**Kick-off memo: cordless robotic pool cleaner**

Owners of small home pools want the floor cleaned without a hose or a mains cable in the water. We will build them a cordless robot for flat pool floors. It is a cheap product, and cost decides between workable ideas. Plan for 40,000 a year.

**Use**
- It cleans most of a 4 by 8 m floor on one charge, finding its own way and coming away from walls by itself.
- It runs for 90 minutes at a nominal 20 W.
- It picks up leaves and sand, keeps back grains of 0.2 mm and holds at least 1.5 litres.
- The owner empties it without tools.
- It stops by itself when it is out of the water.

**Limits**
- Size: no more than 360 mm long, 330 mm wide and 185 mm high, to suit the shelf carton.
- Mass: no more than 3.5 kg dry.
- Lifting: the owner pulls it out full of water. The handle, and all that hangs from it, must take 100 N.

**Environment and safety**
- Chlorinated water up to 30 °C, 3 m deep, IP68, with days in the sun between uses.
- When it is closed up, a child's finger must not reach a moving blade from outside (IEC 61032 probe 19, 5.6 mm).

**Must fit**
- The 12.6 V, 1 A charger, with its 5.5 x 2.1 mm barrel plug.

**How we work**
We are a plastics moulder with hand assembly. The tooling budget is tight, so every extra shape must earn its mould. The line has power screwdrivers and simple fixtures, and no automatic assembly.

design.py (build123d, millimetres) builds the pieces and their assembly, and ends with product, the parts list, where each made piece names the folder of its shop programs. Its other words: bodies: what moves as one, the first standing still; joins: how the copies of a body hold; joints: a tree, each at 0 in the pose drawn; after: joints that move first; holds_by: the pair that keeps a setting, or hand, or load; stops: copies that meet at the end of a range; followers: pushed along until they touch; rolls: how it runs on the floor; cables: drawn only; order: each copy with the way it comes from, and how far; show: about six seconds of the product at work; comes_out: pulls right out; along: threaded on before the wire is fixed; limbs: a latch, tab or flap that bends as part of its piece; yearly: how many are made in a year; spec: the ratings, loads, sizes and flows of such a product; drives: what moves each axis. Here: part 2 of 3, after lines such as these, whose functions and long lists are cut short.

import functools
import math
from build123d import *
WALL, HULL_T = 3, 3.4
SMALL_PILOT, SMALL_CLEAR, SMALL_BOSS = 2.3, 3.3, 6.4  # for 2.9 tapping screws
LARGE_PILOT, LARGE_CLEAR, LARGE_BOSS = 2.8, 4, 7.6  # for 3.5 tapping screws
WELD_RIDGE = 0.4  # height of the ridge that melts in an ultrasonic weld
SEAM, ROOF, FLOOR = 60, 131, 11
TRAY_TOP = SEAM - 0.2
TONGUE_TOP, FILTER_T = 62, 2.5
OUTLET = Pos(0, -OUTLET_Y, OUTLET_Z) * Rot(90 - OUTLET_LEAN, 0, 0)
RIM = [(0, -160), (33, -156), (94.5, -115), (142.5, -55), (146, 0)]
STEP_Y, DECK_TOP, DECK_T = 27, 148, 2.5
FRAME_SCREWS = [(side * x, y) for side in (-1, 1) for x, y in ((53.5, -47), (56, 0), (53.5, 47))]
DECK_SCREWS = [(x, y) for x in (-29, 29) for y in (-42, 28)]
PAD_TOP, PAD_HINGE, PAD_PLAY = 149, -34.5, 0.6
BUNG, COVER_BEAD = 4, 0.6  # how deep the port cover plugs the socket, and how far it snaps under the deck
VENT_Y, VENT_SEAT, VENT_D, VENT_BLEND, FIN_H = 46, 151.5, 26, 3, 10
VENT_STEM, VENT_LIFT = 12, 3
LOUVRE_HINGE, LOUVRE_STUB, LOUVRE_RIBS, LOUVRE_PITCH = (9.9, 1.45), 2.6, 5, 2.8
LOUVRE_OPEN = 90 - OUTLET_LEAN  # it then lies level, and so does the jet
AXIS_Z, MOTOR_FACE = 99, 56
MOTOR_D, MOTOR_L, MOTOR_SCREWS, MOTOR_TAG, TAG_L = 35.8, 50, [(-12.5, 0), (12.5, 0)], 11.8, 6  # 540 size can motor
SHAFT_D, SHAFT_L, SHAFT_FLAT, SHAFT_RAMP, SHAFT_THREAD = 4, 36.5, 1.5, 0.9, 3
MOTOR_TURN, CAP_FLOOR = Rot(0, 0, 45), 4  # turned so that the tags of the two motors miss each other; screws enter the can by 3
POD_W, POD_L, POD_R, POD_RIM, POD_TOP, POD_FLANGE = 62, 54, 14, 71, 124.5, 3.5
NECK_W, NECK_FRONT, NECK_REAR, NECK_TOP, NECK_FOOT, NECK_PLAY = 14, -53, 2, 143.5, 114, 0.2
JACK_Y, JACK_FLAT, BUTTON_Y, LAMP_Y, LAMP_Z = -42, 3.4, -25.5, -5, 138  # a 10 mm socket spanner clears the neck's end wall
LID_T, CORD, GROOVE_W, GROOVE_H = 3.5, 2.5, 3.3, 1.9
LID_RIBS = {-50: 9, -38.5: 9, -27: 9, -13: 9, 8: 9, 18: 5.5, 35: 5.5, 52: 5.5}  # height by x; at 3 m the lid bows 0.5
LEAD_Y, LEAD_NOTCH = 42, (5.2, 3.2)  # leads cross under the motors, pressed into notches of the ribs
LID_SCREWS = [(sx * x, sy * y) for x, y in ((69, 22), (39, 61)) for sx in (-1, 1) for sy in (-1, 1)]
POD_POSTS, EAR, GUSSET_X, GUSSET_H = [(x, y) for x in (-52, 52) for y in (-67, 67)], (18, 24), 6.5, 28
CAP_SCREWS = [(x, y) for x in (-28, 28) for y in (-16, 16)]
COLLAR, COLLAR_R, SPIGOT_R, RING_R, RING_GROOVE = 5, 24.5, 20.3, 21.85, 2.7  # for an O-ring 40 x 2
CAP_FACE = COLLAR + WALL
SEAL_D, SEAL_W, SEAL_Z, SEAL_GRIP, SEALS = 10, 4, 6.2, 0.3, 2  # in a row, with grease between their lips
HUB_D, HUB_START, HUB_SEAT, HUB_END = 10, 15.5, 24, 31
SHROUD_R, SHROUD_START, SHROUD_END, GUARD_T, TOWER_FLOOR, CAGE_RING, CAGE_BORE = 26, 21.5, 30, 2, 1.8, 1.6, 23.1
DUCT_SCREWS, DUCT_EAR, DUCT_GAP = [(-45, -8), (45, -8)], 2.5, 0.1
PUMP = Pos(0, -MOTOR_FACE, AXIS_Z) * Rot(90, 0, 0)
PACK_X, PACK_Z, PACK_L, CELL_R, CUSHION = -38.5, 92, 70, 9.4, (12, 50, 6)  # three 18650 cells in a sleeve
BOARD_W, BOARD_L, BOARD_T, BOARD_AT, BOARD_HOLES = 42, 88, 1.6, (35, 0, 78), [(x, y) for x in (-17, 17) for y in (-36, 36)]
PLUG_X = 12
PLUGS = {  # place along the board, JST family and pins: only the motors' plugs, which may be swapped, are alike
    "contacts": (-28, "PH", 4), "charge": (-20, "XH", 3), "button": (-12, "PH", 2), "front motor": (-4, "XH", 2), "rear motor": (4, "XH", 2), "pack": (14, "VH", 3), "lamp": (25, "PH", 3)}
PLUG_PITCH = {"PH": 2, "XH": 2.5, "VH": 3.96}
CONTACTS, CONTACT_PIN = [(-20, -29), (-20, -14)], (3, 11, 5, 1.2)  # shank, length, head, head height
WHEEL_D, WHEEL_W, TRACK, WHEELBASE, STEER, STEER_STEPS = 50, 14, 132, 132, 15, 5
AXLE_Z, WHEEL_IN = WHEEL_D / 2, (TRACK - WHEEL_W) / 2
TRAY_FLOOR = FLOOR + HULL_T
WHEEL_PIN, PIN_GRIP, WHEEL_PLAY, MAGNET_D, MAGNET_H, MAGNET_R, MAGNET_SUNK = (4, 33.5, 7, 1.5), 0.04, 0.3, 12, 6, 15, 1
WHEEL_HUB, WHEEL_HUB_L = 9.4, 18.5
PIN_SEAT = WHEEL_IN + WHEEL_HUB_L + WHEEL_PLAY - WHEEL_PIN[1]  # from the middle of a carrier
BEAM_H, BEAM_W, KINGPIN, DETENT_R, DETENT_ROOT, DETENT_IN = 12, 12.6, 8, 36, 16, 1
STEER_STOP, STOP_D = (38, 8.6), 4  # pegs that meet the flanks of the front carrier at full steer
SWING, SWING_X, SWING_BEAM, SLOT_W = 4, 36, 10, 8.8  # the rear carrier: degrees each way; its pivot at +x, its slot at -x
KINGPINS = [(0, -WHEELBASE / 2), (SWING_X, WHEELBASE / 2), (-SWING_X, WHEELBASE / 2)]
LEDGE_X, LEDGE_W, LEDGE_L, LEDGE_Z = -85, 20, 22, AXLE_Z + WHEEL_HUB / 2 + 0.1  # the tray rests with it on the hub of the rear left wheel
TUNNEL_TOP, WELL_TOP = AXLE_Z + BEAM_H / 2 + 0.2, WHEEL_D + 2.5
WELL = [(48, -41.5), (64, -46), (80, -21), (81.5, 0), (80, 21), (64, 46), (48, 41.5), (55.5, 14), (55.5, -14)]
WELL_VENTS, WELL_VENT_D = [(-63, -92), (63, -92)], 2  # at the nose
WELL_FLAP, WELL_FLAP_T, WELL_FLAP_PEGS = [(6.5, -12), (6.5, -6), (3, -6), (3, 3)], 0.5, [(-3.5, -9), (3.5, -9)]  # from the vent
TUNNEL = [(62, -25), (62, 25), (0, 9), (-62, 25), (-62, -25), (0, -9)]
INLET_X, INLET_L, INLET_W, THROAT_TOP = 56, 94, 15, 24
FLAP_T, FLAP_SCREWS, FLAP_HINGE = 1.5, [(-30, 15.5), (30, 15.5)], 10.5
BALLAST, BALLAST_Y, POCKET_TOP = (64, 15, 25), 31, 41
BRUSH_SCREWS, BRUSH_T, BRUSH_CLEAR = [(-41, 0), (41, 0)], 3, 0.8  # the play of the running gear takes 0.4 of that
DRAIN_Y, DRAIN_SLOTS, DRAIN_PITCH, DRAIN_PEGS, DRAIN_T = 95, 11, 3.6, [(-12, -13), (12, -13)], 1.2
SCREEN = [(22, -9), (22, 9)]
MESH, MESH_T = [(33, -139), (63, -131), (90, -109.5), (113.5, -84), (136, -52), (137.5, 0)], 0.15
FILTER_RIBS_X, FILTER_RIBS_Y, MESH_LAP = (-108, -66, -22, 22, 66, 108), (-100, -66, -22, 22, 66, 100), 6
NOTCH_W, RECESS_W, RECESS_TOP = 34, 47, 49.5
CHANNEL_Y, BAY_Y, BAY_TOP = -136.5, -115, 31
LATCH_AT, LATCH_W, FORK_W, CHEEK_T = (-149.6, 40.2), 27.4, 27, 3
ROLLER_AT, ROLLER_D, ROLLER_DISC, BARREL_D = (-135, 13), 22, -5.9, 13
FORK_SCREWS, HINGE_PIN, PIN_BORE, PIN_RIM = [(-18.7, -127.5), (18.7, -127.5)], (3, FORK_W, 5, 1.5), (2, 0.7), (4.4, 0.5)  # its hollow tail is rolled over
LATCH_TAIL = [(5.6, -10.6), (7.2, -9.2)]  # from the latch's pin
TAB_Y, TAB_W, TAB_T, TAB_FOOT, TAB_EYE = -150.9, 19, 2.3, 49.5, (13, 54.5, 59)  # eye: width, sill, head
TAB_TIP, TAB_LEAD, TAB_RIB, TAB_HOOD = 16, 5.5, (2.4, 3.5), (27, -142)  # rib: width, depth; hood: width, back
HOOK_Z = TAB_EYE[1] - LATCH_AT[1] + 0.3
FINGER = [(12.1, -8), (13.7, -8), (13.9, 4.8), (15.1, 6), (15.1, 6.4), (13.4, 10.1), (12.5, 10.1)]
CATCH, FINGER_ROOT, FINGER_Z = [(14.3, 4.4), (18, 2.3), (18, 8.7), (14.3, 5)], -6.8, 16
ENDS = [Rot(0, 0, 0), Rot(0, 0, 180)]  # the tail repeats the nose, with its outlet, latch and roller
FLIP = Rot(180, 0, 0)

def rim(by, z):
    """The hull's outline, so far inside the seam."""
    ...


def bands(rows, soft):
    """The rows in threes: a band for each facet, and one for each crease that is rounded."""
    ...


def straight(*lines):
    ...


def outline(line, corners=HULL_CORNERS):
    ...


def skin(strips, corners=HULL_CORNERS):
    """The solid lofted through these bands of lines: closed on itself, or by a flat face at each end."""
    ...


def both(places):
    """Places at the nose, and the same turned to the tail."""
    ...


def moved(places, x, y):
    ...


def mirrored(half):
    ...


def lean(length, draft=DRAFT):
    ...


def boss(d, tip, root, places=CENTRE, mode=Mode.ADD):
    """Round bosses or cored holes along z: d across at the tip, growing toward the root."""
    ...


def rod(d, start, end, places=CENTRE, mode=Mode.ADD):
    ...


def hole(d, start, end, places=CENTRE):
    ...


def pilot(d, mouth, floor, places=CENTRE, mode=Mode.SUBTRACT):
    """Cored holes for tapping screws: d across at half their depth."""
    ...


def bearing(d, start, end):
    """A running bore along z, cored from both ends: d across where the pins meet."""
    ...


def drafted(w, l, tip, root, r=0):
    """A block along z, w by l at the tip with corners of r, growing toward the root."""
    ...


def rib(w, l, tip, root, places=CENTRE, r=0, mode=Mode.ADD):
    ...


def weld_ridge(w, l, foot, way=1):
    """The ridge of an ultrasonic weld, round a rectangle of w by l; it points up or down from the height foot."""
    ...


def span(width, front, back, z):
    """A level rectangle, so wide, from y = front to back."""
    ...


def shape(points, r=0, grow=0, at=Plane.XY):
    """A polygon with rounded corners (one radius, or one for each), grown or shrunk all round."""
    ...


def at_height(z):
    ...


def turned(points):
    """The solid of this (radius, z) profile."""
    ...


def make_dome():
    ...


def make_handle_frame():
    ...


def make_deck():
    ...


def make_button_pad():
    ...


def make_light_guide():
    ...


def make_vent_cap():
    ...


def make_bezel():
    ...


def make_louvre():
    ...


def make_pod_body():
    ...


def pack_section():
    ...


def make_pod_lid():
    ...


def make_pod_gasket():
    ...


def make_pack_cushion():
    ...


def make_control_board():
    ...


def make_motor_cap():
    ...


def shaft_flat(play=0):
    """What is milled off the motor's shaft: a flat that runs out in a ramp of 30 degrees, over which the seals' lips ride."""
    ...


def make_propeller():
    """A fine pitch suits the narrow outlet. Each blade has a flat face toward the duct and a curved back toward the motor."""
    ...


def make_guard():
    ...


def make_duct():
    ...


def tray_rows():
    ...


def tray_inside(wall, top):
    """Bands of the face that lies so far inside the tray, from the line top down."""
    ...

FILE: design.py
def tray_recesses(grow):
    """What is open from below at both ends: wheel wells, the carrier's tunnel, the roller's bay and the latch's channel."""
    with BuildPart() as recess:
        for points, top, r, turns in ((WELL, WELL_TOP, 3, (0, 180)), (TUNNEL, TUNNEL_TOP, 0, (0,))):
            pocket = loft([shape(points, r and r + grow, grow + lean(top + grow - z), at_height(z)) for z in (5, top + grow)], ruled=True, mode=Mode.PRIVATE)
            add([Pos(0, -WHEELBASE / 2) * Rot(0, 0, turn) * pocket for turn in turns])
        for width, back, top in ((RECESS_W + 0.6, BAY_Y, BAY_TOP), (RECESS_W, CHANNEL_Y - 0.3, RECESS_TOP), (NOTCH_W, CHANNEL_Y - 0.6, 70)):
            rib(width + 2 * grow, 60, top + grow, 5, [(0, back + grow - 30)], r=2 + grow)
        if not grow:  # the tray's corners beside the latch are rounded
            fillet(recess.edges().filter_by(Axis.Y).filter_by_position(Axis.Z, RECESS_TOP - 0.1, RECESS_TOP + 0.1).sort_by_distance((0, RIM[0][1], RECESS_TOP))[:2], 1.2)
        add(ENDS[1] * recess.part)
        rib(LEDGE_W - 2 * grow, LEDGE_L - 2 * grow, LEDGE_Z + grow, SEAM, [(LEDGE_X, WHEELBASE / 2)], mode=Mode.SUBTRACT)
    return recess.part


def tray_places():
    """Inlets, ballast pockets, kingpins, flap screws and brush screws."""
    return both([(INLET_X, 0)]), both([(0, BALLAST_Y)]), KINGPINS, both(moved(FLAP_SCREWS, INLET_X, 0)), both(moved(BRUSH_SCREWS, 0, BALLAST_Y))


def latch_catch():
    with BuildPart() as catch:
        loft([shape(CATCH, 0, grow, at_height(z)) for z, grow in ((TRAY_TOP - 7, -0.06), (TRAY_TOP - 0.5, 0.06))], ruled=True)
    return catch.part


def make_tray():
    inside = FLOOR + 1
    inlets, pockets, kingpins, flap_screws, brush_screws = tray_places()
    with BuildPart() as standing:
        rib(INLET_L + 5, INLET_W + 5, THROAT_TOP, inside, inlets, r=5.5)
        rib(BALLAST[0] + 5.6, BALLAST[1] + 5, POCKET_TOP, inside, pockets, r=2.5)
        rib(BALLAST[0] + 1, BALLAST[1] + 0.6, TRAY_FLOOR, POCKET_TOP, pockets, mode=Mode.SUBTRACT)
        boss(7.4, THROAT_TOP, inside, flap_screws)
        boss(5.4, THROAT_TOP + FLAP_T - 0.2, THROAT_TOP, flap_screws)
        boss(SMALL_BOSS, FLOOR + 12.5, inside, brush_screws)
        boss(SMALL_BOSS, BAY_TOP + 12.5, BAY_TOP + 1, both(FORK_SCREWS))
        rib(2, 26, TONGUE_TOP, WELL_TOP + 1, both([(-66, -66), (66, -66)]))  # rests for the filter
        rib(40, 1.6, 40, FLOOR, both([(127, -22), (127, 22)]))
        add(tray_recesses(HULL_T))
        add([Pos(0, side * DRAIN_Y) * weld_ridge(2 * SCREEN[1][0] - 3, 2 * SCREEN[1][1] - 2, TRAY_FLOOR) for side in (-1, 1)])
    with BuildPart() as openings:
        add(tray_recesses(0))
        boss(KINGPIN - 0.3, AXLE_Z - BEAM_H / 2 - 0.2, TUNNEL_TOP, kingpins, Mode.SUBTRACT)
        pilot(LARGE_PILOT, AXLE_Z - BEAM_H / 2 - 1, TUNNEL_TOP + 0.6, kingpins, Mode.ADD)
        stop = Vector(STEER_STOP).rotate(Axis.Z, STEER)
        boss(STOP_D, FLOOR + 5, TUNNEL_TOP, moved(both([(stop.X, stop.Y), (stop.X, -stop.Y)]), *kingpins[0]), Mode.SUBTRACT)
        with Locations((*kingpins[0], TUNNEL_TOP - 0.1)):  # dimples for the front carrier's detents
            for side in (0, 180):
                with PolarLocations(DETENT_R, STEER_STEPS, side - STEER, 2 * STEER, endpoint=True):
                    Cone(1.7, 0.4, DETENT_IN + 0.3, align=(Align.CENTER, Align.CENTER, Align.MIN))
        rod(WELL_VENT_D, WELL_TOP, WELL_TOP + HULL_T, both(WELL_VENTS))  # they let the air out of the wheel wells, under flaps that keep the sand in
        rod(3, WELL_TOP, WELL_TOP + HULL_T, both([peg for vent in WELL_VENTS for peg in moved(WELL_FLAP_PEGS, *vent)]))
        rib(INLET_L, INLET_W, THROAT_TOP, FLOOR, inlets, r=3)
        pilot(SMALL_PILOT, THROAT_TOP + FLAP_T, THROAT_TOP - 9.5, flap_screws, Mode.ADD)
        pilot(SMALL_PILOT, FLOOR, FLOOR + 10.8, brush_screws, Mode.ADD)
        pilot(SMALL_PILOT, BAY_TOP, BAY_TOP + 10.8, both(FORK_SCREWS), Mode.ADD)
        rod(3, FLOOR, TRAY_FLOOR, both(moved(DRAIN_PEGS, 0, -DRAIN_Y)))
        rib(2.2, 14, TRAY_FLOOR, FLOOR, both([((k - DRAIN_SLOTS // 2) * DRAIN_PITCH, DRAIN_Y) for k in range(DRAIN_SLOTS)]))  # drain grilles
    with BuildPart() as tray:
        add(skin(straight(rim(2, TONGUE_TOP), rim(1.9, TRAY_TOP), rim(0, TRAY_TOP)) + bands(tray_rows(), [3, 3])))
        add(skin(tray_inside(HULL_T, rim(HULL_T, TONGUE_TOP + 1))) - standing.part, mode=Mode.SUBTRACT)
        add(openings.part, mode=Mode.SUBTRACT)
        add([end * Pos(0, LATCH_AT[0]) * catch for end in ENDS for catch in (latch_catch(), latch_catch().mirror(Plane.YZ))])
    return tray.part


def mesh_points():
    return mirrored(MESH + [(x, -y) for x, y in MESH[-2::-1]])


def make_filter_mesh():
    with BuildPart() as mesh:
        extrude(shape(mesh_points()), MESH_T)
    return mesh.part


def make_drain_screen():
    with BuildPart() as screen:
        extrude(shape(mirrored(SCREEN)), MESH_T)
    return screen.part


def make_filter_frame():
    behind_tab = TAB_Y + TAB_T / 2 + TAB_RIB[1]
    notch = loft([span(TAB_W + 2 * play, RIM[0][1] - 5, behind_tab + play, z) for z, play in ((-1, 0.55), (0.8, 0.6), (FILTER_T + 0.5, 1.8))], ruled=True)  # a funnel for the dome's tab
    with BuildSketch() as panes:
        add(shape(mesh_points(), grow=-MESH_LAP))
        with Locations(*[(x, 0) for x in FILTER_RIBS_X]):
            Rectangle(4, 300, mode=Mode.SUBTRACT)
        with Locations(*[(0, y) for y in FILTER_RIBS_Y]):
            Rectangle(300, 4, mode=Mode.SUBTRACT)
    with BuildPart() as frame:
        extrude(outline(rim(2.1, 0)), FILTER_T, dir=(0, 0, 1))
        with BuildPart(mode=Mode.PRIVATE) as lip:
            add(skin(straight(rim(4.2, -3), rim(3.8, 0), rim(5.7, 0), rim(5.6, -3), rim(4.2, -3))))
            Box(80, 400, 10, mode=Mode.SUBTRACT)
        add(lip.part)
        extrude([pane for pane in panes.faces() if pane.area > 100], FILTER_T, dir=(0, 0, 1), mode=Mode.SUBTRACT)
        add(make_filter_mesh(), mode=Mode.SUBTRACT)
        add([end * notch for end in ENDS], mode=Mode.SUBTRACT)
    return frame.part


def make_inlet_flap():
    with BuildPart() as flap:
        with BuildSketch():
            RectangleRounded(INLET_L + 6, INLET_W + 6, 6)
            for x, y in FLAP_SCREWS:
                SlotCenterPoint((x, y - 6), (x, y), 10)
        extrude(amount=FLAP_T)
        hole(5.6, 0, FLAP_T, FLAP_SCREWS)
    return flap.part


def flap_peg():
    """A soft peg that snaps through the tray's wall."""
    return turned([(0, 0), (1.5, 0), (1.5, HULL_T), (2, HULL_T), (2, HULL_T + 0.5), (0.9, HULL_T + 3), (0, HULL_T + 3)])


def make_drain_flap():
    with BuildPart() as flap:
        with BuildSketch():
            with Locations((0, -4)):
                RectangleRounded(44, 26, 4)
        extrude(amount=-DRAIN_T)
        with Locations(*DRAIN_PEGS):
            add(flap_peg())
    return flap.part


def make_well_flap():
    """It lies on the roof of a wheel well; its tongue covers the vent and lifts for the air."""
    with BuildPart() as flap:
        extrude(shape(mirrored(WELL_FLAP), 1), WELL_FLAP_T)
        add([Pos(x, y) * FLIP * flap_peg() for x, y in WELL_FLAP_PEGS])
    return flap.part


def make_ballast():
    with BuildPart() as bar:
        Box(*BALLAST, align=(Align.CENTER, Align.CENTER, Align.MIN))
    return bar.part


def make_ballast_cover():
    lip = POCKET_TOP - TRAY_FLOOR - BALLAST[2] - 0.1
    with BuildPart() as cover:
        with BuildSketch():
            RectangleRounded(BALLAST[0] + 5.6, BALLAST[1] + 5, 2.5)
        extrude(amount=2)
        with BuildSketch():
            Rectangle(BALLAST[0] + 1.5, BALLAST[1] + 1.2)
            Rectangle(BALLAST[0] - 2, BALLAST[1] - 2.2, mode=Mode.SUBTRACT)
        extrude(amount=-lip)
        add(weld_ridge(BALLAST[0] + 4, BALLAST[1] + 3.5, 0, -1))
    return cover.part


# ---------------------------------------------------------------- running gear and latches
def axle_ends():
    """Both ends of a carrier. A knurled pin bottoms in each, which sets the wheel's play; the wall of the well keeps it from working out."""
    end = WHEEL_IN - WHEEL_PLAY
    with Locations(Rot(0, 90, 0), Rot(0, -90, 0)):
        rod(9.6, 43, end)
        hole(WHEEL_PIN[0] - PIN_GRIP, PIN_SEAT, end)


def make_swing_carrier():
    """The rear axle. The hub of its left wheel rolls along the tray's ledge, which carries the slotted end to the trailing stop whenever the cleaner reverses."""
    half, waist = SWING_BEAM / 2, KINGPIN - 0.3 + 2 * lean(BEAM_H / 2 + 0.2)
    slot = 4 * SWING_X * math.sin(math.radians(SWING)) + waist
    with BuildPart() as carrier:
        for side in (-1, 1):
            rib(90, SWING_BEAM, side * half, 0, r=2)
            rib(56, SWING_BEAM - 4.8, side * 1.25, side * half, r=1, mode=Mode.SUBTRACT)
            boss(14, side * BEAM_H / 2, 0, [(SWING_X, 0)])
            rib(SLOT_W + 5, slot + 5, side * half, 0, [(-SWING_X, 0)], r=6.5)
        for side in (-1, 1):
            rib(SLOT_W, slot, 0, side * half, [(-SWING_X, 0)], r=4.1, mode=Mode.SUBTRACT)
        axle_ends()
        with Locations((SWING_X, 0)):
            bearing(KINGPIN + 0.2, -BEAM_H / 2, BEAM_H / 2)
    return carrier.part


def make_wheel_carrier():
    half, tongue, tip = BEAM_H / 2, DETENT_R + 3 - DETENT_ROOT, TUNNEL_TOP - AXLE_Z + DETENT_IN
    with BuildPart() as carrier:
        for side in (-1, 1):
            rib(90, BEAM_W, side * half, 0, r=3)
            rib(34, BEAM_W - 4.8, side * 1.25, side * half, both([(25, 0)]), r=1, mode=Mode.SUBTRACT)
            boss(14, side * half, 0)
        axle_ends()
        bearing(KINGPIN + 0.2, -half, half)
        with BuildSketch():  # a spring tongue at each side; together they hold 0.6 N m, and the jet's 2.7 N on one wheel give 0.18
            with PolarLocations(DETENT_ROOT + (tongue + 1.5) / 2, 2):
                Rectangle(tongue + 1.5, BEAM_W - 5)
            with PolarLocations(DETENT_ROOT + tongue / 2, 2):
                Rectangle(tongue, 5, mode=Mode.SUBTRACT)
        extrude(amount=1.25, both=True, mode=Mode.SUBTRACT)
        with PolarLocations(DETENT_R, 2):
            add(turned([(0, 0), (1.85, 0), (1.75, tip - 1.2), (0.55, tip), (0, tip)]))
    return carrier.part


def magnet_window():
    """The opening through the wheel's face that frees the barbs from the mould."""
    with BuildPart() as window:
        rib(3.2, MAGNET_D + 0.3, MAGNET_SUNK, WHEEL_W + 1, [(MAGNET_R, 0)])
        boss(MAGNET_D - 1.6, MAGNET_SUNK + MAGNET_H + 0.2, WHEEL_W + 1, [(MAGNET_R, 0)])
    return window.part


def make_wheel():
    web = WHEEL_W - 2.5
    with BuildPart() as wheel:
        boss(WHEEL_D - 2 * lean(WHEEL_W), WHEEL_W, 0)
        chamfer(wheel.edges().group_by(Axis.Z)[-1], 0.8)
        boss(WHEEL_D - 6.5, web, 0, mode=Mode.SUBTRACT)
        boss(WHEEL_HUB, 0, web)
        boss(WHEEL_HUB - 2 * lean(WHEEL_HUB_L - WHEEL_W), WHEEL_HUB_L, WHEEL_W)
        fillet(wheel.edges().filter_by(GeomType.CIRCLE).filter_by_position(Axis.Z, web - 0.1, web + 0.1), 0.8)
        boss(MAGNET_D + 3.4, 0, web, [(MAGNET_R, 0)])
        spoke = Pos(-13.25, 0) * drafted(18.5, 1.3, 3, web)
        add([Rot(0, 0, turn) * spoke for turn in (-120, -60, 0, 60, 120)])
        for mouth in (0, WHEEL_HUB_L):  # the bore is tightest under the middle of the tread
            boss(WHEEL_PIN[0] + 0.2, WHEEL_W / 2, mouth, mode=Mode.SUBTRACT)
        boss(MAGNET_D + 0.1, MAGNET_SUNK + MAGNET_H + 0.2, 0, [(MAGNET_R, 0)], Mode.SUBTRACT)  # a magnet snaps in behind two barbs
        for side in (-1, 1):
            barb = [(0.2, 0), (0.6, 0), (0.6, MAGNET_SUNK), (-0.5, MAGNET_SUNK), (-0.5, MAGNET_SUNK - 0.3)]
            extrude(shape([(side * (MAGNET_D / 2 + y), z) for y, z in barb][::side], at=Plane.YZ.offset(MAGNET_R)), 1.2, both=True)
        add(magnet_window(), mode=Mode.SUBTRACT)
        with PolarLocations(WHEEL_D / 2 + 0.3, 24, 7.5):  # tread
            boss(2, 2, WHEEL_W + 1, mode=Mode.SUBTRACT)
    return wheel.part


def fork_gap(tip, root):
    """The room between the fork's cheeks."""
    return Pos(0, ROLLER_AT[0]) * drafted(FORK_W - 2 * CHEEK_T, 100, tip, root)


def make_roller_fork():
    (ly, lz), (ry, rz), plate = LATCH_AT, ROLLER_AT, BAY_TOP - WALL
    with BuildSketch(Plane.YZ) as cheek:
        Polygon((ly - 1.45, lz), (ly - 1.45, lz - 4.7), (ry - 3.3, rz - 1.6), (ry + 3.1, rz - 2), (BAY_Y - 2, plate), (BAY_Y - 2, BAY_TOP), (CHANNEL_Y - 1.5, BAY_TOP), (ly + 2.3, lz + 1.8), align=None)
        with Locations(LATCH_AT):
            Circle(3)
        with Locations(ROLLER_AT):
            Circle(3.8)
    with BuildPart() as fork:
        extrude(cheek.sketch, FORK_W / 2, both=True)
        add([fork_gap(plate, 0), fork_gap(BAY_TOP, lz + 5)], mode=Mode.SUBTRACT)
        with Locations((0, CHANNEL_Y - 8, BAY_TOP)):  # finger room behind the latch
            Box(FORK_W - 2 * CHEEK_T, 16, 2 * WALL, mode=Mode.SUBTRACT)
        with BuildSketch(at_height(plate)):  # slotted ears
            with Locations(*FORK_SCREWS):
                Rectangle(2 * (FORK_SCREWS[1][0] - FORK_W / 2) + 0.2, 12)
            for x, y in FORK_SCREWS:
                SlotCenterPoint((x * 1.3, y), (x, y), SMALL_CLEAR, mode=Mode.SUBTRACT)
            Rectangle(RECESS_W - 2, 400, mode=Mode.INTERSECT)
        extrude(amount=WALL)
        with Locations(*[Pos(0, y, z) * Rot(0, 90, 0) for y, z in (LATCH_AT, ROLLER_AT)]):
            Cylinder(HINGE_PIN[0] / 2 + 0.05, FORK_W, mode=Mode.SUBTRACT)
    return fork.part


def make_guide_roller():
    half, disc = FORK_W / 2 - CHEEK_T - 0.3, ROLLER_DISC
    with BuildPart() as roller:
        rod(ROLLER_D, disc - 1.6, disc + 1.6)
        fillet(roller.edges().filter_by(GeomType.CIRCLE), 1.5)
        boss(BARREL_D - 0.3, 7.3, disc)
        fillet(roller.edges().filter_by(GeomType.CIRCLE).filter_by_position(Axis.Z, disc + 1.5, disc + 1.7).sort_by(SortBy.RADIUS)[0], 0.8)
        boss(9.2, disc + 1.6, 7.3, mode=Mode.SUBTRACT)
        boss(5.8, half, disc)
        boss(6, -half, disc)
        bearing(HINGE_PIN[0] + 0.2, -half, half)
    return roller.part


def finger_side():
    return shape([(-9, FINGER_Z - 1.75), (11, FINGER_Z - 1.4), (11, FINGER_Z + 1.4), (-9, FINGER_Z + 1.75)], at=Plane.YZ)


def make_latch():
    top, knuckle = TRAY_TOP - 0.2 - LATCH_AT[1], FORK_W / 2 - CHEEK_T - 0.3
    with BuildPart() as hook:  # it lies over the sill of the dome's tab, outside the pin, so that the load draws the latch shut
        with BuildSketch(Plane.YZ):
            Polygon((-8, HOOK_Z - 0.15), (0.5, HOOK_Z), (2.4, HOOK_Z + 0.9), (2.4, HOOK_Z + 2.1), (-8, HOOK_Z + 2.3), align=None)
        extrude(amount=TAB_W / 2, both=True)
        extrude(shape(mirrored([(9, -8.5), (8.8, -2.6), (5.6, -2.6), (5.4, 3)])), 30, mode=Mode.INTERSECT)  # its shoulders meet the tab
    with BuildPart() as finger:  # two hold the latch with 0.1 N m, and a knock of 50 g gives 0.02; 12 N on its tail open it
        extrude(shape(FINGER), 30)
        extrude(finger_side(), 30, mode=Mode.INTERSECT)
    with BuildPart() as latch:
        extrude(shape([(-4.6, 1.5), (-3, 1.5), (-7, 13), (-7.3, top), (-9.9, top), (-9.6, 13.3)], [0, 0, 5, 0, 0, 1.5], at=Plane.YZ), LATCH_W / 2, both=True)
        extrude(shape(mirrored([(LATCH_W / 2, 1.5), (LATCH_W / 2, top)]), [2, 0, 0, 2], at=Plane.XZ), 20, both=True, mode=Mode.INTERSECT)
        with BuildSketch(Plane.YZ):  # knuckle and finger tail, between the fork's cheeks
            Circle(3.1)
            Polygon((-4, 1.6), (-2, -2), *LATCH_TAIL, (1.5, -0.5), (-1, 2.8), (-5.2, 6.5), align=None)
        extrude(amount=knuckle, both=True)
        add([hook.part, finger.part, finger.part.mirror(Plane.YZ)])
        with Locations(Rot(0, 90, 0)):
            bearing(HINGE_PIN[0] + 0.2, -knuckle, knuckle)
    return latch.part


def pin_profile(d, length, head, height):
    return [(0, -length), (d / 2 - 0.3, -length), (d / 2, 0.8 - length), (d / 2, 0), (head / 2, 0), (head / 2, height - 0.4), (head / 2 - 0.4, height), (0, height)]


def make_wheel_pin():
    return turned(pin_profile(*WHEEL_PIN))


def hinge_pin_profile(rolled=True):
    """The pin as riveted in the fork, or with its hollow tail still straight."""
    (d, grip, _, _), (bore, depth), (across, thick) = HINGE_PIN, PIN_BORE, PIN_RIM
    end = -grip - (thick if rolled else thick * (across ** 2 - bore ** 2) / (d ** 2 - bore ** 2))
    tail = [(across / 2, end), (across / 2, -grip), (d / 2, -grip)] if rolled else [(d / 2, end)]
    return [(0, depth - grip), (bore / 2, depth - grip), (bore / 2, end), *tail, *pin_profile(*HINGE_PIN)[3:]]


def make_hinge_pin():
    return turned(hinge_pin_profile())


def make_water_contact():
    return turned(pin_profile(*CONTACT_PIN))


# ---------------------------------------------------------------- bought parts
def make_screw(d, length, head, height, point):
    with BuildPart() as screw:
        add(turned([(0, -length), (d / 2 - 0.41 * point, -length), (d / 2, point - length), (d / 2, 0), (head / 2, 0), (head / 2, height * 0.55), (head * 0.33, height), (0, height)]))
        with Locations((0, 0, height)):
            Box(head * 0.5, 0.6, height, mode=Mode.SUBTRACT)
            Box(0.6, head * 0.5, height, mode=Mode.SUBTRACT)
    return screw.part


def make_washer(bore, d, t):
    return turned([(bore / 2, 0), (d / 2, 0), (d / 2, t), (bore / 2, t)])


def make_lock_nut():
    with BuildPart() as nut:
        with BuildSketch():
            RegularPolygon(2.75, 6, major_radius=False)
        extrude(amount=2.4)
        rod(5.2, 2.4, 4)
        hole(3, 0, 4)
    return nut.part


def make_panel_nut(d, across, height):
    with BuildPart() as nut:
        with BuildSketch():
            RegularPolygon(across / 2, 6, major_radius=False)
            Circle(d / 2, mode=Mode.SUBTRACT)
        extrude(amount=-height)
    return nut.part


def make_motor():
    with BuildPart() as motor:
        rod(MOTOR_D, 7 - MOTOR_L, 0)
        fillet(motor.edges().group_by(Axis.Z)[-1], 0.9)
        rod(MOTOR_D - 1, -MOTOR_L, 7 - MOTOR_L)
        rod(13, -MOTOR_L - 3, 4.5)  # bearing bosses
        with Locations(*[(side * MOTOR_TAG, 0, -MOTOR_L - TAG_L / 2) for side in (-1, 1)]):
            Box(0.4, 3.6, TAG_L)
        hole(SHAFT_D + 0.04, -MOTOR_L, 4.5)
        hole(3, -6, 0, MOTOR_SCREWS)
    return motor.part


def make_motor_shaft():
    r, thread_r = SHAFT_D / 2, SHAFT_THREAD / 2
    with BuildPart() as shaft:  # the nut tightens on its shoulder, not on the plastic hub; the thread passes inside the seals' lips
        add(turned([(0, 0.1 - MOTOR_L), (r, 0.1 - MOTOR_L), (r, HUB_END - 0.4), (r - 0.15, HUB_END), (thread_r - 0.35, HUB_END), (thread_r - 0.35, HUB_END + 0.5),
                    (thread_r, HUB_END + 0.8), (thread_r, SHAFT_L - 0.4), (thread_r - 0.4, SHAFT_L), (0, SHAFT_L)]))
        add(shaft_flat(0.01), mode=Mode.SUBTRACT)
    return shaft.part


def make_shaft_seal():
    r, out = SHAFT_D / 2, SEAL_D / 2
    return turned([(r + 0.5, 0), (out, 0), (out, SEAL_W), (out - 1, SEAL_W), (out - 1, 1.2), (r + 1.2, 1.2), (r + 1.2, 3.3), (r + 0.4, 3.3), (r - 0.1, 2.6)])


def make_o_ring():
    with BuildPart() as ring_seal:
        Torus(21, 1)
    return ring_seal.part


def make_battery_pack():
    with BuildPart() as pack:
        extrude(pack_section(), PACK_L / 2, both=True)
    return pack.part


def make_charge_socket():
    with BuildPart() as socket:
        rod(10, 0, 2)
        rod(8, -8, 0)
        with Locations((JACK_FLAT + 1, 0, -4)):
            Box(2, 8, 8, mode=Mode.SUBTRACT)
        rod(6.5, -9, -8)
        hole(5.6, -7, 2)
        rod(2, -7, 1)
        with Locations((0, -2.4, -11), (0, 2.4, -11)):
            Box(2.5, 0.5, 4)
    return socket.part


def make_button_body():
    with BuildPart() as body:
        add(turned([(0, -18), (5, -18), (5, -12), (6, -12), (6, 0), (7, 0), (7, 0.7), (6.2, 1.5), (4.6, 1.5), (4.6, -2.6), (0, -2.6)]))
        with Locations((0, -2.5, -20.5), (0, 2.5, -20.5)):
            Box(2.2, 0.5, 5)
    return body.part


def make_button_key():
    return turned([(0, -1), (4.5, -1), (4.5, 1.55), (4.25, 1.8), (0, 1.8)])


def make_status_lamp():
    with BuildPart() as lamp:
        rod(3, 0, 5.16)
        fillet(lamp.edges().group_by(Axis.Z)[-1], 1.4)
        rod(3.8, 0, 1)
        with Locations((0, -1.25, -2), (0, 1.25, -2)):
            Box(0.5, 0.5, 4)
    return lamp.part


def make_magnet():
    return turned([(0, 0), (MAGNET_D / 2, 0), (MAGNET_D / 2, MAGNET_H), (0, MAGNET_H)])


def make_desiccant():
    with BuildPart() as sachet:
        Box(18, 28, 6, align=(Align.CENTER, Align.CENTER, Align.MIN))
        fillet(sachet.edges(), 2)
    return sachet.part

def make_brush():
    with BuildPart() as brush:
        with BuildSketch():
            SlotOverall(92, 9)
        extrude(amount=-BRUSH_T)
        hole(SMALL_CLEAR, -BRUSH_T, 0, BRUSH_SCREWS)
        with Locations((0, 0, (BRUSH_CLEAR - FLOOR - BRUSH_T) / 2)):
            with GridLocations(5, 0, 15, 1):
                Cone(2.2, 1.3, FLOOR - BRUSH_T - BRUSH_CLEAR)
    return brush.part


def on_plane(places, z):
    return [Pos(x, y, z) for x, y in places]


if __name__ == "__main__":
    small, small_long = make_screw(2.9, 9.5, 5.5, 2.4, 2.3), make_screw(2.9, 13, 5.5, 2.4, 2.3)
    large = make_screw(3.5, 13, 6.6, 2.9, 2.8)
    washer, hinge_pin = make_washer(3.2, 9, 0.8), make_hinge_pin()
    pumps, outlets = [end * PUMP for end in ENDS], [end * OUTLET for end in ENDS]
    carriers = [end * Pos(0, -WHEELBASE / 2, AXLE_Z) for end in ENDS]
    hubs = [carrier * side * Pos(WHEEL_IN, 0, 0) * Rot(0, 90, 0) for carrier in carriers for side in ENDS]
    kingpins = on_plane(KINGPINS, AXLE_Z - BEAM_H / 2 - 1)
    inlets = [end * Pos(INLET_X, 0, THROAT_TOP) for end in ENDS]
    flap_screws = [inlet * place for inlet in inlets for place in on_plane(FLAP_SCREWS, FLAP_T - 0.2)]
    motor_screws = [pump * MOTOR_TURN * place for pump in pumps for place in on_plane(MOTOR_SCREWS, CAP_FLOOR)]
    latches, rollers = ([end * Pos(0, *at) for end in ENDS] for at in (LATCH_AT, ROLLER_AT))
    vent = Pos(0, VENT_Y, VENT_SEAT)

    def copies(piece, places, shift=Pos(0, 0, 0)):
        return [place * shift * piece for place in places]

    assembly = Compound(children=[
        make_tray(),  # Tray-1
        *copies(make_ballast(), ENDS, Pos(0, -BALLAST_Y, TRAY_FLOOR)),  # Ballast
        *copies(make_ballast_cover(), ENDS, Pos(0, -BALLAST_Y, POCKET_TOP + WELD_RIDGE)),  # Ballast cover
        *copies(make_inlet_flap(), inlets),  # Inlet flap
        *copies(washer, flap_screws),  # Flap washer
        *copies(small, flap_screws, Pos(0, 0, 0.8)),  # Flap screw
        *copies(make_drain_flap(), ENDS, Pos(0, -DRAIN_Y, FLOOR)),  # Drain flap
        *copies(make_drain_screen(), ENDS, Pos(0, -DRAIN_Y, TRAY_FLOOR + WELD_RIDGE)),  # Drain screen
        *copies(make_well_flap(), [end * place for end in ENDS for place in on_plane(WELL_VENTS, WELL_TOP + HULL_T)]),  # Well flap
        *copies(make_brush(), ENDS, Pos(0, -BALLAST_Y, FLOOR)),  # Brush
        *copies(small_long, on_plane(both(moved(BRUSH_SCREWS, 0, -BALLAST_Y)), FLOOR - BRUSH_T), FLIP),  # Brush screw
        carriers[0] * make_wheel_carrier(),  # Wheel carrier-1
        Pos(0, WHEELBASE / 2, AXLE_Z) * make_swing_carrier(),  # Swing carrier-1
        *copies(make_washer(3.7, 11, 0.8), kingpins),  # Carrier washer
        *copies(large, kingpins, FLIP),  # Carrier screw
        *copies(make_wheel(), hubs),  # Wheel
        *copies(make_wheel_pin(), hubs, Pos(0, 0, WHEEL_HUB_L + WHEEL_PLAY)),  # Wheel pin
        *copies(make_magnet(), hubs, Pos(MAGNET_R, 0, MAGNET_SUNK)),  # Wheel magnet
        *copies(make_roller_fork(), ENDS),  # Roller fork
        *copies(small_long, on_plane(both(FORK_SCREWS), BAY_TOP - WALL), FLIP),  # Fork screw
        *copies(make_guide_roller(), rollers, Rot(0, 90, 0)),  # Guide roller
        *copies(make_latch(), latches),  # Latch
        *copies(hinge_pin, latches, Pos(-FORK_W / 2, 0, 0) * Rot(0, -90, 0)),  # Hinge pin
        *copies(hinge_pin, rollers, Pos(FORK_W / 2, 0, 0) * Rot(0, 90, 0)),  # Hinge pin
        Pos(0, 0, TONGUE_TOP) * make_filter_frame(),  # Filter frame-1
        Pos(0, 0, TONGUE_TOP) * make_filter_mesh(),  # Filter mesh-1
        make_dome(),  # Dome-1
        make_handle_frame(),  # Handle frame-1
        *copies(large, on_plane(FRAME_SCREWS, ROOF - WALL), FLIP),  # Frame screw
        make_deck(),  # Deck-1
        *copies(small_long, on_plane(DECK_SCREWS, ROOF - WALL), FLIP),  # Deck screw
        Pos(0, 0, NECK_TOP) * make_button_pad(),  # Button pad-1
        Pos(0, 0, DECK_TOP - DECK_T) * make_light_guide(),  # Light guide-1
        vent * make_vent_cap(),  # Vent cap-1
        vent * Pos(0, 0, -VENT_STEM - 0.8) * washer,  # Vent washer-1
        vent * Pos(0, 0, -VENT_STEM - 0.8) * FLIP * small,  # Vent screw-1
        *copies(make_bezel(), outlets),  # Bezel
        *copies(make_louvre(), outlets),  # Louvre
        make_pod_body(),  # Pod body-1
        *copies(large, on_plane(POD_POSTS, POD_RIM), FLIP),  # Pod screw
        make_pod_lid(),  # Pod lid-1
        Pos(0, 0, POD_RIM - GROOVE_H + CORD / 2) * make_pod_gasket(),  # Pod gasket-1
        *copies(small_long, on_plane(LID_SCREWS, POD_RIM - LID_T), FLIP),  # Lid screw
        Pos(BOARD_AT) * make_control_board(),  # Control board-1
        *copies(small, on_plane(BOARD_HOLES, BOARD_T), Pos(BOARD_AT)),  # Board screw
        Pos(PACK_X, 0, PACK_Z) * make_battery_pack(),  # Battery pack-1
        Pos(PACK_X, 0, POD_TOP - WALL - CUSHION[2]) * make_pack_cushion(),  # Pack cushion-1
        Pos(-2.5, 0, POD_RIM) * make_desiccant(),  # Desiccant-1
        *copies(make_water_contact(), on_plane(CONTACTS, POD_RIM - LID_T), FLIP),  # Water contact
        Pos(0, JACK_Y, NECK_TOP) * make_charge_socket(),  # Charge socket-1
        Pos(0, JACK_Y, NECK_TOP - WALL) * make_panel_nut(8, 10, 2),  # Charge socket nut-1
        Pos(0, BUTTON_Y, NECK_TOP) * make_button_body(),  # Power switch-1
        Pos(0, BUTTON_Y, NECK_TOP) * make_button_key(),  # Power switch key-1
        Pos(0, BUTTON_Y, NECK_TOP - WALL) * make_panel_nut(12, 14, 3),  # Power switch nut-1
        Pos(0, LAMP_Y, LAMP_Z) * make_status_lamp(),  # Status lamp-1
        *copies(make_motor(), pumps, MOTOR_TURN),  # Motor
        *copies(make_motor_shaft(), pumps),  # Motor shaft
        *copies(make_motor_cap(), pumps),  # Motor cap
        *copies(make_shaft_seal(), [pump * Pos(0, 0, SEAL_Z + k * SEAL_W) for pump in pumps for k in range(SEALS)]),  # Shaft seal
        *copies(make_o_ring(), pumps, Pos(0, 0, COLLAR - RING_GROOVE / 2)),  # Cap O-ring
        *copies(make_washer(3.6, 7.5, 1), motor_screws),  # Bonded seal
        *copies(make_screw(3, 8, 5.6, 2.4, 0.4), motor_screws, Pos(0, 0, 1)),  # Motor screw
        *copies(make_propeller(), pumps),  # Propeller
        *copies(make_lock_nut(), pumps, Pos(0, 0, HUB_END)),  # Propeller nut
        *copies(make_guard(), pumps),  # Guard
        *copies(small_long, [pump * place for pump in pumps for place in on_plane(CAP_SCREWS, CAP_FACE + TOWER_FLOOR)]),  # Guard screw
        *copies(make_duct(), pumps),  # Duct
        *copies(small_long, [pump * place for pump in pumps for place in on_plane(DUCT_SCREWS, SHROUD_END + DUCT_EAR)]),  # Duct screw
    ])


def each(name, *numbers):
    """Names of copies: all up to one number, or from the first to the second."""
    return [f"{name}-{k}" for k in range(numbers[0] if len(numbers) > 1 else 1, numbers[-1] + 1)]


def made(folder, material, finish, **more):
    return {"folder": folder, "material": material, "finish": finish, **more}


def bought(name, material, finish, grams, **more):
    return {"bought": name, "material": material, "finish": finish, "grams": grams, **more}


def stainless(name):
    return {"bought": name, "material": "stainless steel 316", "finish": "stainless steel"}


def point(place, *at):
    return list((place * Pos(*at)).position)


def way(place, *along):
    return list((place * Pos(*along)).position - place.position)


def put(copies, side, travel=40, **more):
    return {"put": [copies] if isinstance(copies, str) else copies, "from": list(side), "travel": travel, **more}


def hinge(name, on, place, axis, at=(0, 0, 0), **more):
    return {"name": name, "type": "hinge", "on": on, "moves": name, "at": point(place, *at), "axis": way(place, *axis), **more}


def limb(name, copy, place, box, root, axis, most):
    return {"name": name, "of": copy, "box": box, "at": point(place, *root), "axis": way(place, *axis), "range": [0, most]}


def lead(d, colour, plug, pin, *run):
    """A wire along these (point, direction) stations, across the board and down into a pin of one of its plugs."""
    along_board, family, pins = PLUGS[plug]
    x, y, z, height = BOARD_AT[0] + PLUG_X + PLUG_PITCH[family] * (pin - (pins - 1) / 2), BOARD_AT[1] + along_board, BOARD_AT[2] + BOARD_T, run[-1][0][2]
    stations = (*run, ((x - 5, y, height), RIGHT), ((x, y, height - 5), DOWN), ((x, y, z), DOWN))
    return {"d": d, "finish": f"{colour} plastic", "through": [["top", list(at), list(along)] for at, along in stations]}


def slack(y, z, plug, side=1):
    """A loop above the board, so that the lid comes far enough off to reach the plugs."""
    out, back = (0, side, 0), (0, -side, 0)
    return [((17.5, y, z), RIGHT), ((23, y + 5.5 * side, z), out), ((23, 36 * side, z), out), ((29, 42 * side, z), RIGHT), ((35, 36 * side, z), back), ((35, BOARD_AT[1] + PLUGS[plug][0] + 6 * side, z), back)]


def under_motor(y):
    """Through the notches in the lid's ribs, below a motor, and up over the edge of the board."""
    z = POD_RIM + LID_RIBS[8] - LEAD_NOTCH[1] + 1.1
    return [((-13, y, z), (1, 0, -0.15)), ((7, y, z), (1, 0, 0.2)), ((14, y, BOARD_AT[2] + BOARD_T + 2), (1, 0, 0.7))]


def thread(male, d, pitch, start, end, at=(0, 0)):
    return {"male": male, "d": d, "pitch": pitch, "from": [*at, start], "to": [*at, end]}


UP, DOWN, RIGHT, LEFT, FORE, AFT = (0, 0, 1), (0, 0, -1), (1, 0, 0), (-1, 0, 0), (0, -1, 0), (0, 1, 0)
FLAKE_GREY, TRAY_GREY, FITTING_GREY = "#515d68 plastic", "#8d9298 plastic", "#5d646d plastic"
MOTOR = "brushed DC motor 540, five poles, 12 V 20 W, 6800 rpm idle, suppressed, with thermal cut-out, long 4 mm hard-chromed stainless shaft with flat and M3 end"
SWITCH = "sealed panel push button 12 mm, momentary, flush, 2 A, IP68, 6 N"
SOCKET = "sealed DC barrel socket, panel 5.5 x 2.1, M8, 24 V 2 A, IP68"
SIDES = [(1, "front", ENDS[0]), (2, "rear", ENDS[1])]
WHEELS = ["front right wheel", "front left wheel", "rear left wheel", "rear right wheel"]
CARRIER, CARRIERS = Pos(0, -WHEELBASE / 2, AXLE_Z), ["Wheel carrier-1", "Swing carrier-1"]
OVER_MOTORS, TAG_Y, TAG_OUT = POD_TOP - WALL - 2.3, MOTOR_FACE - MOTOR_L - TAG_L / 2, MOTOR_TAG * math.sqrt(0.5)
COLOURS, PAIR = ("red", "black"), ((1, 1), (2, -1))

product = {
    "name": "Cordless twin-jet pool cleaner",
    "yearly": 40000,
    "pieces": {
        "Tray": made("tray", "ASA", TRAY_GREY),
        "Ballast": made("ballast", "mild steel S235", "zinc steel"),
        "Ballast cover": made("ballast_cover", "ASA", TRAY_GREY),
        "Inlet flap": made("inlet_flap", "TPE", "#2f7fc4 rubber"),  # Shore A 50: 200 Pa of suction open it
        "Drain flap": made("drain_flap", "silicone", "dark grey rubber"),
        "Well flap": made("well_flap", "silicone", "dark grey rubber"),
        "Drain screen": made("drain_screen", "fabric", "#d9dde0 fabric"),  # the filter's weave: it keeps the sand in while the water runs out
        "Wheel carrier": made("wheel_carrier", "acetal (POM)", FITTING_GREY),
        "Swing carrier": made("swing_carrier", "acetal (POM)", FITTING_GREY),
        "Wheel": made("wheel", "acetal (POM)", "black plastic"),
        "Wheel pin": made("wheel_pin", "stainless steel 316", "stainless steel"),
        "Roller fork": made("roller_fork", "acetal (POM)", FITTING_GREY),
        "Guide roller": made("guide_roller", "acetal (POM)", FITTING_GREY),
        "Latch": made("latch", "acetal (POM)", "#6d737c plastic"),
        "Hinge pin": made("hinge_pin", "stainless steel 316", "stainless steel", set=True),
        "Filter frame": made("filter_frame", "PP", "white plastic"),
        "Filter mesh": made("filter_mesh", "fabric", "#d9dde0 fabric"),  # woven polyester, 180 microns
        "Dome": made("dome", "ASA", FLAKE_GREY),
        "Handle frame": made("handle_frame", "ABS", "#c6cdd8 paint"),
        "Deck": made("deck", "ASA", FLAKE_GREY),
        "Button pad": made("button_pad", "silicone", "black rubber"),
        "Light guide": made("light_guide", "PC", "#3a3d42 plastic"),
        "Vent cap": made("vent_cap", "ASA", FLAKE_GREY),
        "Bezel": made("bezel", "ASA", "black plastic"),
        "Louvre": made("louvre", "ASA", "#b80f2e plastic"),
        "Pod body": made("pod_body", "PC-ABS", "#d5dccb plastic"),
        "Pod lid": made("pod_lid", "PC-ABS", "#d5dccb plastic"),
        "Pod gasket": made("pod_gasket", "silicone", "#c8552b rubber"),  # Shore A 40: 0.7 N a millimetre
        "Control board": made("control_board", "FR4", "green"),
        "Pack cushion": made("pack_cushion", "foam", "black foam"),
        "Water contact": made("water_contact", "stainless steel 316", "stainless steel"),
        "Motor cap": made("motor_cap", "PC-ABS", "#d5dccb plastic"),
        "Propeller": made("propeller", "PP-GF30", "#d8c58c plastic"),
        "Guard": made("guard", "PC", "clear"),
        "Duct": made("duct", "ABS", "black plastic"),
        "Motor": bought(MOTOR, "steel", "zinc steel", 158, threads=[thread(False, 3, 0.5, 0, -3, at) for at in MOTOR_SCREWS]),
        "Motor shaft": bought(MOTOR, "stainless steel 316", "stainless steel", 8, threads=[thread(True, SHAFT_THREAD, 0.5, HUB_END, SHAFT_L)]),
        "Shaft seal": bought("rotary shaft seal 4 x 10 x 4, FKM, stainless spring", "rubber FKM", "black rubber", 0.5),
        "Cap O-ring": {"bought": "ORING 40x2", "material": "rubber EPDM", "finish": "black rubber"},
        "Bonded seal": bought("bonded seal M3, 3.6 x 7.5 x 1, stainless and EPDM", "stainless steel 316", "stainless steel", 0.2),
        "Battery pack": bought("lithium-ion battery pack 3S 18650, 11.1 V 3 Ah, with protection board and thermistor", "plastic", "#2b62b8 plastic", 155),
        "Charge socket": bought(SOCKET, "nickel brass", "nickel", 3, threads=[thread(True, 8, 1, 0, -8)]),
        "Charge socket nut": bought(SOCKET, "nickel brass", "nickel", 0.6, threads=[thread(False, 8, 1, 0, -2)]),
        "Power switch": bought(SWITCH, "stainless steel 304", "stainless steel", 5, threads=[thread(True, 12, 0.75, 0, -12)]),
        "Power switch nut": bought(SWITCH, "nickel brass", "nickel", 1.1, threads=[thread(False, 12, 0.75, 0, -3)]),
        "Power switch key": bought(SWITCH, "stainless steel 304", "stainless steel", 0.8),
        "Status lamp": {"bought": "LED 3", "finish": "#3fa0ff plastic"},
        "Wheel magnet": {"bought": f"MAGNET {MAGNET_D}x{MAGNET_H}", "finish": "black plastic"},  # N42, plastic coated; in every wheel, as the top goes on either way round
        "Desiccant": bought("silica gel sachet 2 g", "paper", "white paper", 2),
        "Brush": bought("tufted strip brush 92 x 9, nylon bristles", "PP", "black plastic", 4),
        **{name: stainless("TAPPING 2.9x9.5") for name in ("Flap screw", "Vent screw", "Board screw")},
        **{name: stainless("TAPPING 2.9x13") for name in ("Lid screw", "Guard screw", "Brush screw", "Fork screw", "Deck screw", "Duct screw")},
        **{name: stainless("TAPPING 3.5x13") for name in ("Carrier screw", "Pod screw", "Frame screw")},
        "Motor screw": stainless("ISO7045 M3x8"),  # set with a thread locker that suits plastics
        "Propeller nut": stainless("ISO10511 M3"),
        **{name: bought("large washer ISO7093 M3, 9 x 0.8", "stainless steel 316", "stainless steel", 0.35) for name in ("Flap washer", "Vent washer")},
        "Carrier washer": bought("large washer ISO7093 M3.5, 11 x 0.8", "stainless steel 316", "stainless steel", 0.5),
    },
    "bodies": {
        "tray": ["Tray-1"],
        "filter": ["Filter frame-1", "Filter mesh-1"],
        "top": [copy for name, count in (
            ("Dome", 1), ("Handle frame", 1), ("Frame screw", 6), ("Deck", 1), ("Deck screw", 4), ("Button pad", 1), ("Light guide", 1), ("Bezel", 2),
            ("Pod body", 1), ("Pod screw", 4), ("Pod lid", 1), ("Pod gasket", 1), ("Lid screw", 8), ("Control board", 1), ("Board screw", 4), ("Battery pack", 1),
            ("Pack cushion", 1), ("Desiccant", 1), ("Water contact", 2), ("Charge socket", 1), ("Charge socket nut", 1), ("Power switch", 1), ("Power switch nut", 1), ("Status lamp", 1),
            ("Motor", 2), ("Motor cap", 2), ("Shaft seal", 2 * SEALS), ("Cap O-ring", 2), ("Bonded seal", 4), ("Motor screw", 4), ("Guard", 2), ("Guard screw", 8), ("Duct", 2), ("Duct screw", 4),
        ) for copy in each(name, count)],
        "vent": ["Vent cap-1", "Vent washer-1", "Vent screw-1"],
        "button": ["Power switch key-1"],
        **{f"{side} propeller": [f"Motor shaft-{k}", f"Propeller-{k}", f"Propeller nut-{k}"] for k, side, _ in SIDES},
        **{f"{side} louvre": [f"Louvre-{k}"] for k, side, _ in SIDES},
        **{f"{side} latch": [f"Latch-{k}"] for k, side, _ in SIDES},
        **{f"{side} roller": [f"Guide roller-{k}"] for k, side, _ in SIDES},
        **{f"{side} steering": [CARRIERS[k - 1], *each("Wheel pin", 2 * k - 1, 2 * k)] for k, side, _ in SIDES},
        **{name: [f"Wheel-{k}", f"Wheel magnet-{k}"] for k, name in enumerate(WHEELS, 1)},
    },
    "joins": [
        *[[f"Ballast cover-{k}", "Tray-1", "weld"] for k in (1, 2)],  # ultrasonic and watertight; drawn standing on the ridge that melts
        *[[screen, "Tray-1", "weld"] for screen in each("Drain screen", 2)],  # ultrasonic: the tray's ridge melts into the weave all round
        *[[f"Drain flap-{k}", "Tray-1", "snap"] for k in (1, 2)],
        *[[flap, "Tray-1", "snap"] for flap in each("Well flap", 4)],
        *[[f"Wheel pin-{k}", CARRIERS[k > 2], "press"] for k in (1, 2, 3, 4)],
        *[[f"Hinge pin-{k}", f"Roller fork-{2 - k % 2}", "stake"] for k in (1, 2, 3, 4)],
        *[[f"Wheel magnet-{k}", f"Wheel-{k}", "snap"] for k in (1, 2, 3, 4)],
        *[[f"Bezel-{k}", "Dome-1", "snap"] for k in (1, 2)],
        *[[f"Shaft seal-{k}", f"Motor cap-{(k + 1) // 2}", "press"] for k in (1, 2, 3, 4)],
        *[[f"Water contact-{k}", "Pod lid-1", "glue"] for k in (1, 2)],  # epoxy seals each hole in the pod; shoulders and nuts take the loads
        *[[f"{name}-1", "Pod body-1", "glue"] for name in ("Charge socket", "Power switch", "Status lamp")],
        ["Pack cushion-1", "Pod body-1", "glue"], ["Desiccant-1", "Pod lid-1", "glue"],  # adhesive tape
        ["Filter frame-1", "Filter mesh-1", "overmould"], ["Light guide-1", "Deck-1", "glue"],
    ],
    "joints": [
        {"name": "top", "type": "slide", "on": "tray", "moves": "top", "at": [0, 0, SEAM], "axis": UP, "range": [0, 60], "comes_out": True, "holds_by": "hand", "after": {"front latch": 90, "rear latch": 90}},
        {"name": "filter", "type": "slide", "on": "tray", "moves": "filter", "at": [0, 0, TONGUE_TOP], "axis": UP, "range": [0, 30], "comes_out": True, "holds_by": "hand", "after": {"front latch": 90, "rear latch": 90, "top": 60}},
        {"name": "vent", "type": "slide", "on": "top", "moves": "vent", "at": [0, VENT_Y, VENT_SEAT], "axis": UP, "range": [0, VENT_LIFT], "holds_by": "load"},
        {"name": "button", "type": "slide", "on": "top", "moves": "button", "at": [0, BUTTON_Y, NECK_TOP], "axis": DOWN, "range": [0, 1.5]},
        *[hinge(f"{side} propeller", "top", end * PUMP, DOWN) for _, side, end in SIDES],  # turning this way, the blades drive the water outward
        *[hinge(f"{side} louvre", "top", end * OUTLET, LEFT, (0, *LOUVRE_HINGE), range=[0, LOUVRE_OPEN], holds_by="load") for _, side, end in SIDES],
        *[hinge(f"{side} latch", "tray", end, RIGHT, (0, *LATCH_AT), range=[0, 90], holds_by=[f"Latch-{k}", "Tray-1"]) for k, side, end in SIDES],
        *[hinge(f"{side} roller", "tray", end, RIGHT, (0, *ROLLER_AT)) for _, side, end in SIDES],
        hinge("front steering", "tray", CARRIER, UP, range=[-STEER, STEER], holds_by=["Wheel carrier-1", "Tray-1"]),
        # The rear axle swings over at each reversal, so the way out and the way back are arcs of 1.9 m radius that part from each other.
        hinge("rear steering", "tray", Pos(*KINGPINS[1], AXLE_Z), UP, range=[-SWING, SWING], holds_by="load"),
        *[hinge(name, f"{name.split()[0]} steering", ENDS[k // 2] * CARRIER * ENDS[k % 2], LEFT if k in (0, 3) else RIGHT, (TRACK / 2, 0, 0)) for k, name in enumerate(WHEELS)],
    ],
    "stops": [
        {"joint": "vent", "at": 0, "between": ["Vent cap-1", "Deck-1"]}, {"joint": "vent", "at": VENT_LIFT, "between": ["Vent washer-1", "Deck-1"]},
        *[{"joint": f"{side} latch", "at": at, "between": [f"Latch-{k}", other]} for k, side, _ in SIDES for at, other in ((0, "Dome-1"), (90, f"Roller fork-{k}"))],
        *[{"joint": f"{side} louvre", "at": at, "between": [f"Louvre-{k}", other]} for k, side, _ in SIDES for at, other in ((0, "Dome-1"), (LOUVRE_OPEN, f"Bezel-{k}"))],
        *[{"joint": f"{side} steering", "at": u * most, "between": [carrier, "Tray-1"]} for side, carrier, most in zip(("front", "rear"), CARRIERS, (STEER, SWING)) for _, u in PAIR],
    ],
    "limbs": [
        *[limb(f"{side} inlet flap", f"Inlet flap-{k}", end * Pos(INLET_X, 0, THROAT_TOP), [[-51, -12, -1], [51, FLAP_HINGE, 3]], (0, FLAP_HINGE, FLAP_T), LEFT, 60) for k, side, end in ((1, "right", ENDS[0]), (2, "left", ENDS[1]))],
        *[limb(f"{side} drain flap", f"Drain flap-{k}", end * Pos(0, -DRAIN_Y, FLOOR), [[-23, -9, -2], [23, 10, 1]], (0, -9, -DRAIN_T), LEFT, 25) for k, side, end in SIDES],
        *[limb(f"{side} well flap {n}", f"Well flap-{2 * k - 2 + n}", end * Pos(*vent, WELL_TOP + HULL_T), [[-4, -5.5, -1], [4, 4, 1]], (0, -5.5, WELL_FLAP_T), RIGHT, 20)
          for k, side, end in SIDES for n, vent in enumerate(WELL_VENTS, 1)],
        *[limb(f"{side} finger {n}", f"Latch-{k}", end * Pos(0, *LATCH_AT), [[u * 13.6 - 2, FINGER_ROOT, FINGER_Z - 2], [u * 13.6 + 2, 11, FINGER_Z + 2]], (u * 12.9, FINGER_ROOT, FINGER_Z), (0, 0, u), 4.5)
          for k, side, end in SIDES for n, u in PAIR],
        *[limb(f"front detent {n}", "Wheel carrier-1", CARRIER, [[u * 28 - 11.5, -3, -2], [u * 28 + 11.5, 3, 8]], (u * (DETENT_ROOT + 0.5), 0, 0), (0, u, 0), 3.5) for n, u in PAIR],
        limb("port cover", "Button pad-1", Pos(0, 0, NECK_TOP), [[-11, -56, -BUNG], [11, PAD_HINGE, 7]], (0, PAD_HINGE, PAD_TOP - NECK_TOP - 0.5), LEFT, 90),
    ],
    "followers": [
        {"joint": f"{spring} {n}", "between": [f"{spring} {n}", "Tray-1"], "toward": -1} for spring in ("front finger", "rear finger", "front detent") for n, _ in PAIR
    ],
    "rolls": {"along": FORE, "wheels": [[name, f"Wheel-{k}"] for k, name in enumerate(WHEELS, 1)]},
    # Direct drive. A propeller takes 25 mN m at 4800 rpm and lifts 3.4 kPa: about 75 litres a minute and 2.7 N of thrust, by estimate. Brushes and seals take 5 more.
    # The motor has 16.3 mN m an ampere and 1.6 ohms, so it draws 1.85 A at 11.1 V. The 6.3 W lost in the pod bring the cans to 65 C and the pack to 47 at most, in a 28 C pool.
    # The controller reads the shunt and holds each motor to 11.1 V and 3 A; should it fail, a stalled motor's 6.3 A blow the 2.5 A fuse.
    "drives": [{"joint": f"{side} propeller", "by": [f"Motor-{k}", f"Motor shaft-{k}"], "rated": 0.025, "peak": 0.044, "speed": 28800, "brake": False} for k, side, _ in SIDES],
    # Rails: pack 9 to 12.6 V, 3 A, through plug J6 and the slow 2.5 A fuse; 5 V, 30 mA, from the regulator on the board. The pack's 3 Ah last 95 minutes.
    # The 12.6 V 1 A charger comes in at J2 through Q4 and Q5, which conduct only if it gives 12 to 13 V and the pack's thermistor (J6) reads 0 to 45 C. At 60 C the motors stop.
    # Front motor: transistor Q1, plug J4. Rear motor: Q2, J5. One runs at a time. Button: J3, stops both. Lamp: J7. Water contacts: J1, stop both when dry.
    # Linear Hall sensors U3 and U4 on the board read the upright field of the magnets in the two right wheels through the lid. It swings by 0.5 mT a turn (0.3 at full steer),
    # and 0.1 counts. The controller watches the leading wheel, which carries 1 N or more, and changes pumps when it stops at a wall, or after a random 2 to 8 m.
    # No lead leaves the pod. Each ends in its JST plug, and those of the contacts start in a crimped sleeve; only the wires are drawn
    "cables": [
        *[lead(1.3, COLOURS[n], "charge", 2 * n, ((0, JACK_Y + dy, NECK_TOP - 13), DOWN), ((9, JACK_Y + dy, OVER_MOTORS), RIGHT), *slack(JACK_Y + dy, z, "charge"))
          for n, (dy, z) in enumerate(((-2.4, 117.6), (2.4, 119.2)))],
        *[lead(1, "white", "button", n, ((0, BUTTON_Y + dy, NECK_TOP - 22.7), (1, 0, -0.5)), ((8, BUTTON_Y + dy, OVER_MOTORS - 1), (1, 0, -0.3)), *slack(BUTTON_Y + dy, z, "button"))
          for n, (dy, z) in enumerate(((-2.5, 114.8), (2.5, 116.1)))],
        *[lead(1, ("black", "blue")[n], "lamp", 2 * n, ((0, LAMP_Y + dy, LAMP_Z - 4), DOWN), ((8, LAMP_Y + dy - 4, OVER_MOTORS - 1), (1, -0.2, -0.8)), *slack(LAMP_Y + dy - 5, z, "lamp"))
          for n, (dy, z) in enumerate(((-1.25, 112.2), (1.25, 113.5)))],
        *[lead(1.5, COLOURS[n], f"{side} motor", n, ((-u * v * TAG_OUT, u * TAG_Y, AXIS_Z + v * TAG_OUT), RIGHT), *[((7, u * TAG_Y, AXIS_Z + v * TAG_OUT), RIGHT)] * (u == v), *slack(u * TAG_Y, z, f"{side} motor", -1))
          for side, u, heights in (("front", -1, (96.6, 106.9)), ("rear", 1, (94.9, 105.1))) for n, (v, z) in enumerate(zip((-1, 1), heights))],
        *[lead(1.6, colour, "pack", n, ((PACK_X - dy, PACK_L / 2, PACK_Z + 12), AFT), ((PACK_X + 7, LEAD_Y + dy, PACK_Z + 8), (1, 0, -1)), ((-23, LEAD_Y + dy, 85), (0.5, 0, -1)), *under_motor(LEAD_Y + dy),
               ((28 + dy, 34, 92), (0.2, -1, 0.9)), ((31 + dy, 21, 102 + dy), FORE)) for n, (colour, dy) in enumerate((("red", -1.7), ("yellow", 0), ("black", 1.7)))],
        *[lead(1, "green", "contacts", 3 * n, ((x, y, POD_RIM - LID_T + CONTACT_PIN[1]), UP), ((x, y - 5, 83.5 + 1.3 * n), FORE), ((x, -35.5, 82.5 + 1.3 * n), (0, -1, -0.4)), *under_motor(-LEAD_Y + 1.7 - 3.4 * n),
               ((27, -37, 88 + 1.3 * n), (0.5, 1, 0.3)), ((33, -30, 91 + 1.3 * n), (1, 0.6, 0))) for n, (x, y) in enumerate(CONTACTS)],
    ],
    "order": [
        *[{"group": name, "steps": [{"put": [f"Wheel-{k}"]}, put(f"Wheel magnet-{k}", LEFT if "right" in name else RIGHT)]} for k, name in enumerate(WHEELS, 1)],
        *[{"group": f"{side} drive", "steps": [
            {"put": [f"Motor cap-{k}"]}, *[put(seal, way(end, *FORE)) for seal in each("Shaft seal", 2 * k - 1, 2 * k)], put(f"Cap O-ring-{k}", way(end, *AFT)), put([f"Motor-{k}", f"Motor shaft-{k}"], way(end, *AFT), 50),
            put(each("Bonded seal", 2 * k - 1, 2 * k), way(end, *FORE)), put(each("Motor screw", 2 * k - 1, 2 * k), way(end, *FORE))]} for k, side, end in SIDES],
        {"group": "lid", "steps": [
            {"put": ["Pod lid-1"]}, put(each("Water contact", 2), DOWN), put("Control board-1", UP), put(each("Board screw", 4), UP), put("Battery pack-1", UP), put("Desiccant-1", UP), put("Pod gasket-1", UP, 60)]},
        {"group": "pump unit", "steps": [
            {"put": ["Pod body-1"]}, put("Charge socket-1", UP), put("Charge socket nut-1", DOWN, 80), put(["Power switch-1", "Power switch key-1"], UP), put("Power switch nut-1", DOWN, 80),
            put("Status lamp-1", DOWN, 80), put("Pack cushion-1", DOWN, 60),
            *[step for k, side, end in SIDES for out in [way(end, *FORE)] for step in (
                put(f"@{side} drive", out, 80), put(f"Guard-{k}", out), put(each("Guard screw", 4 * k - 3, 4 * k), out),
                put(f"Propeller-{k}", out), put(f"Propeller nut-{k}", out), put(f"Duct-{k}", out), put(each("Duct screw", 2 * k - 1, 2 * k), out))],
            put("@lid", DOWN, 60), put(each("Lid screw", 8), DOWN)]},
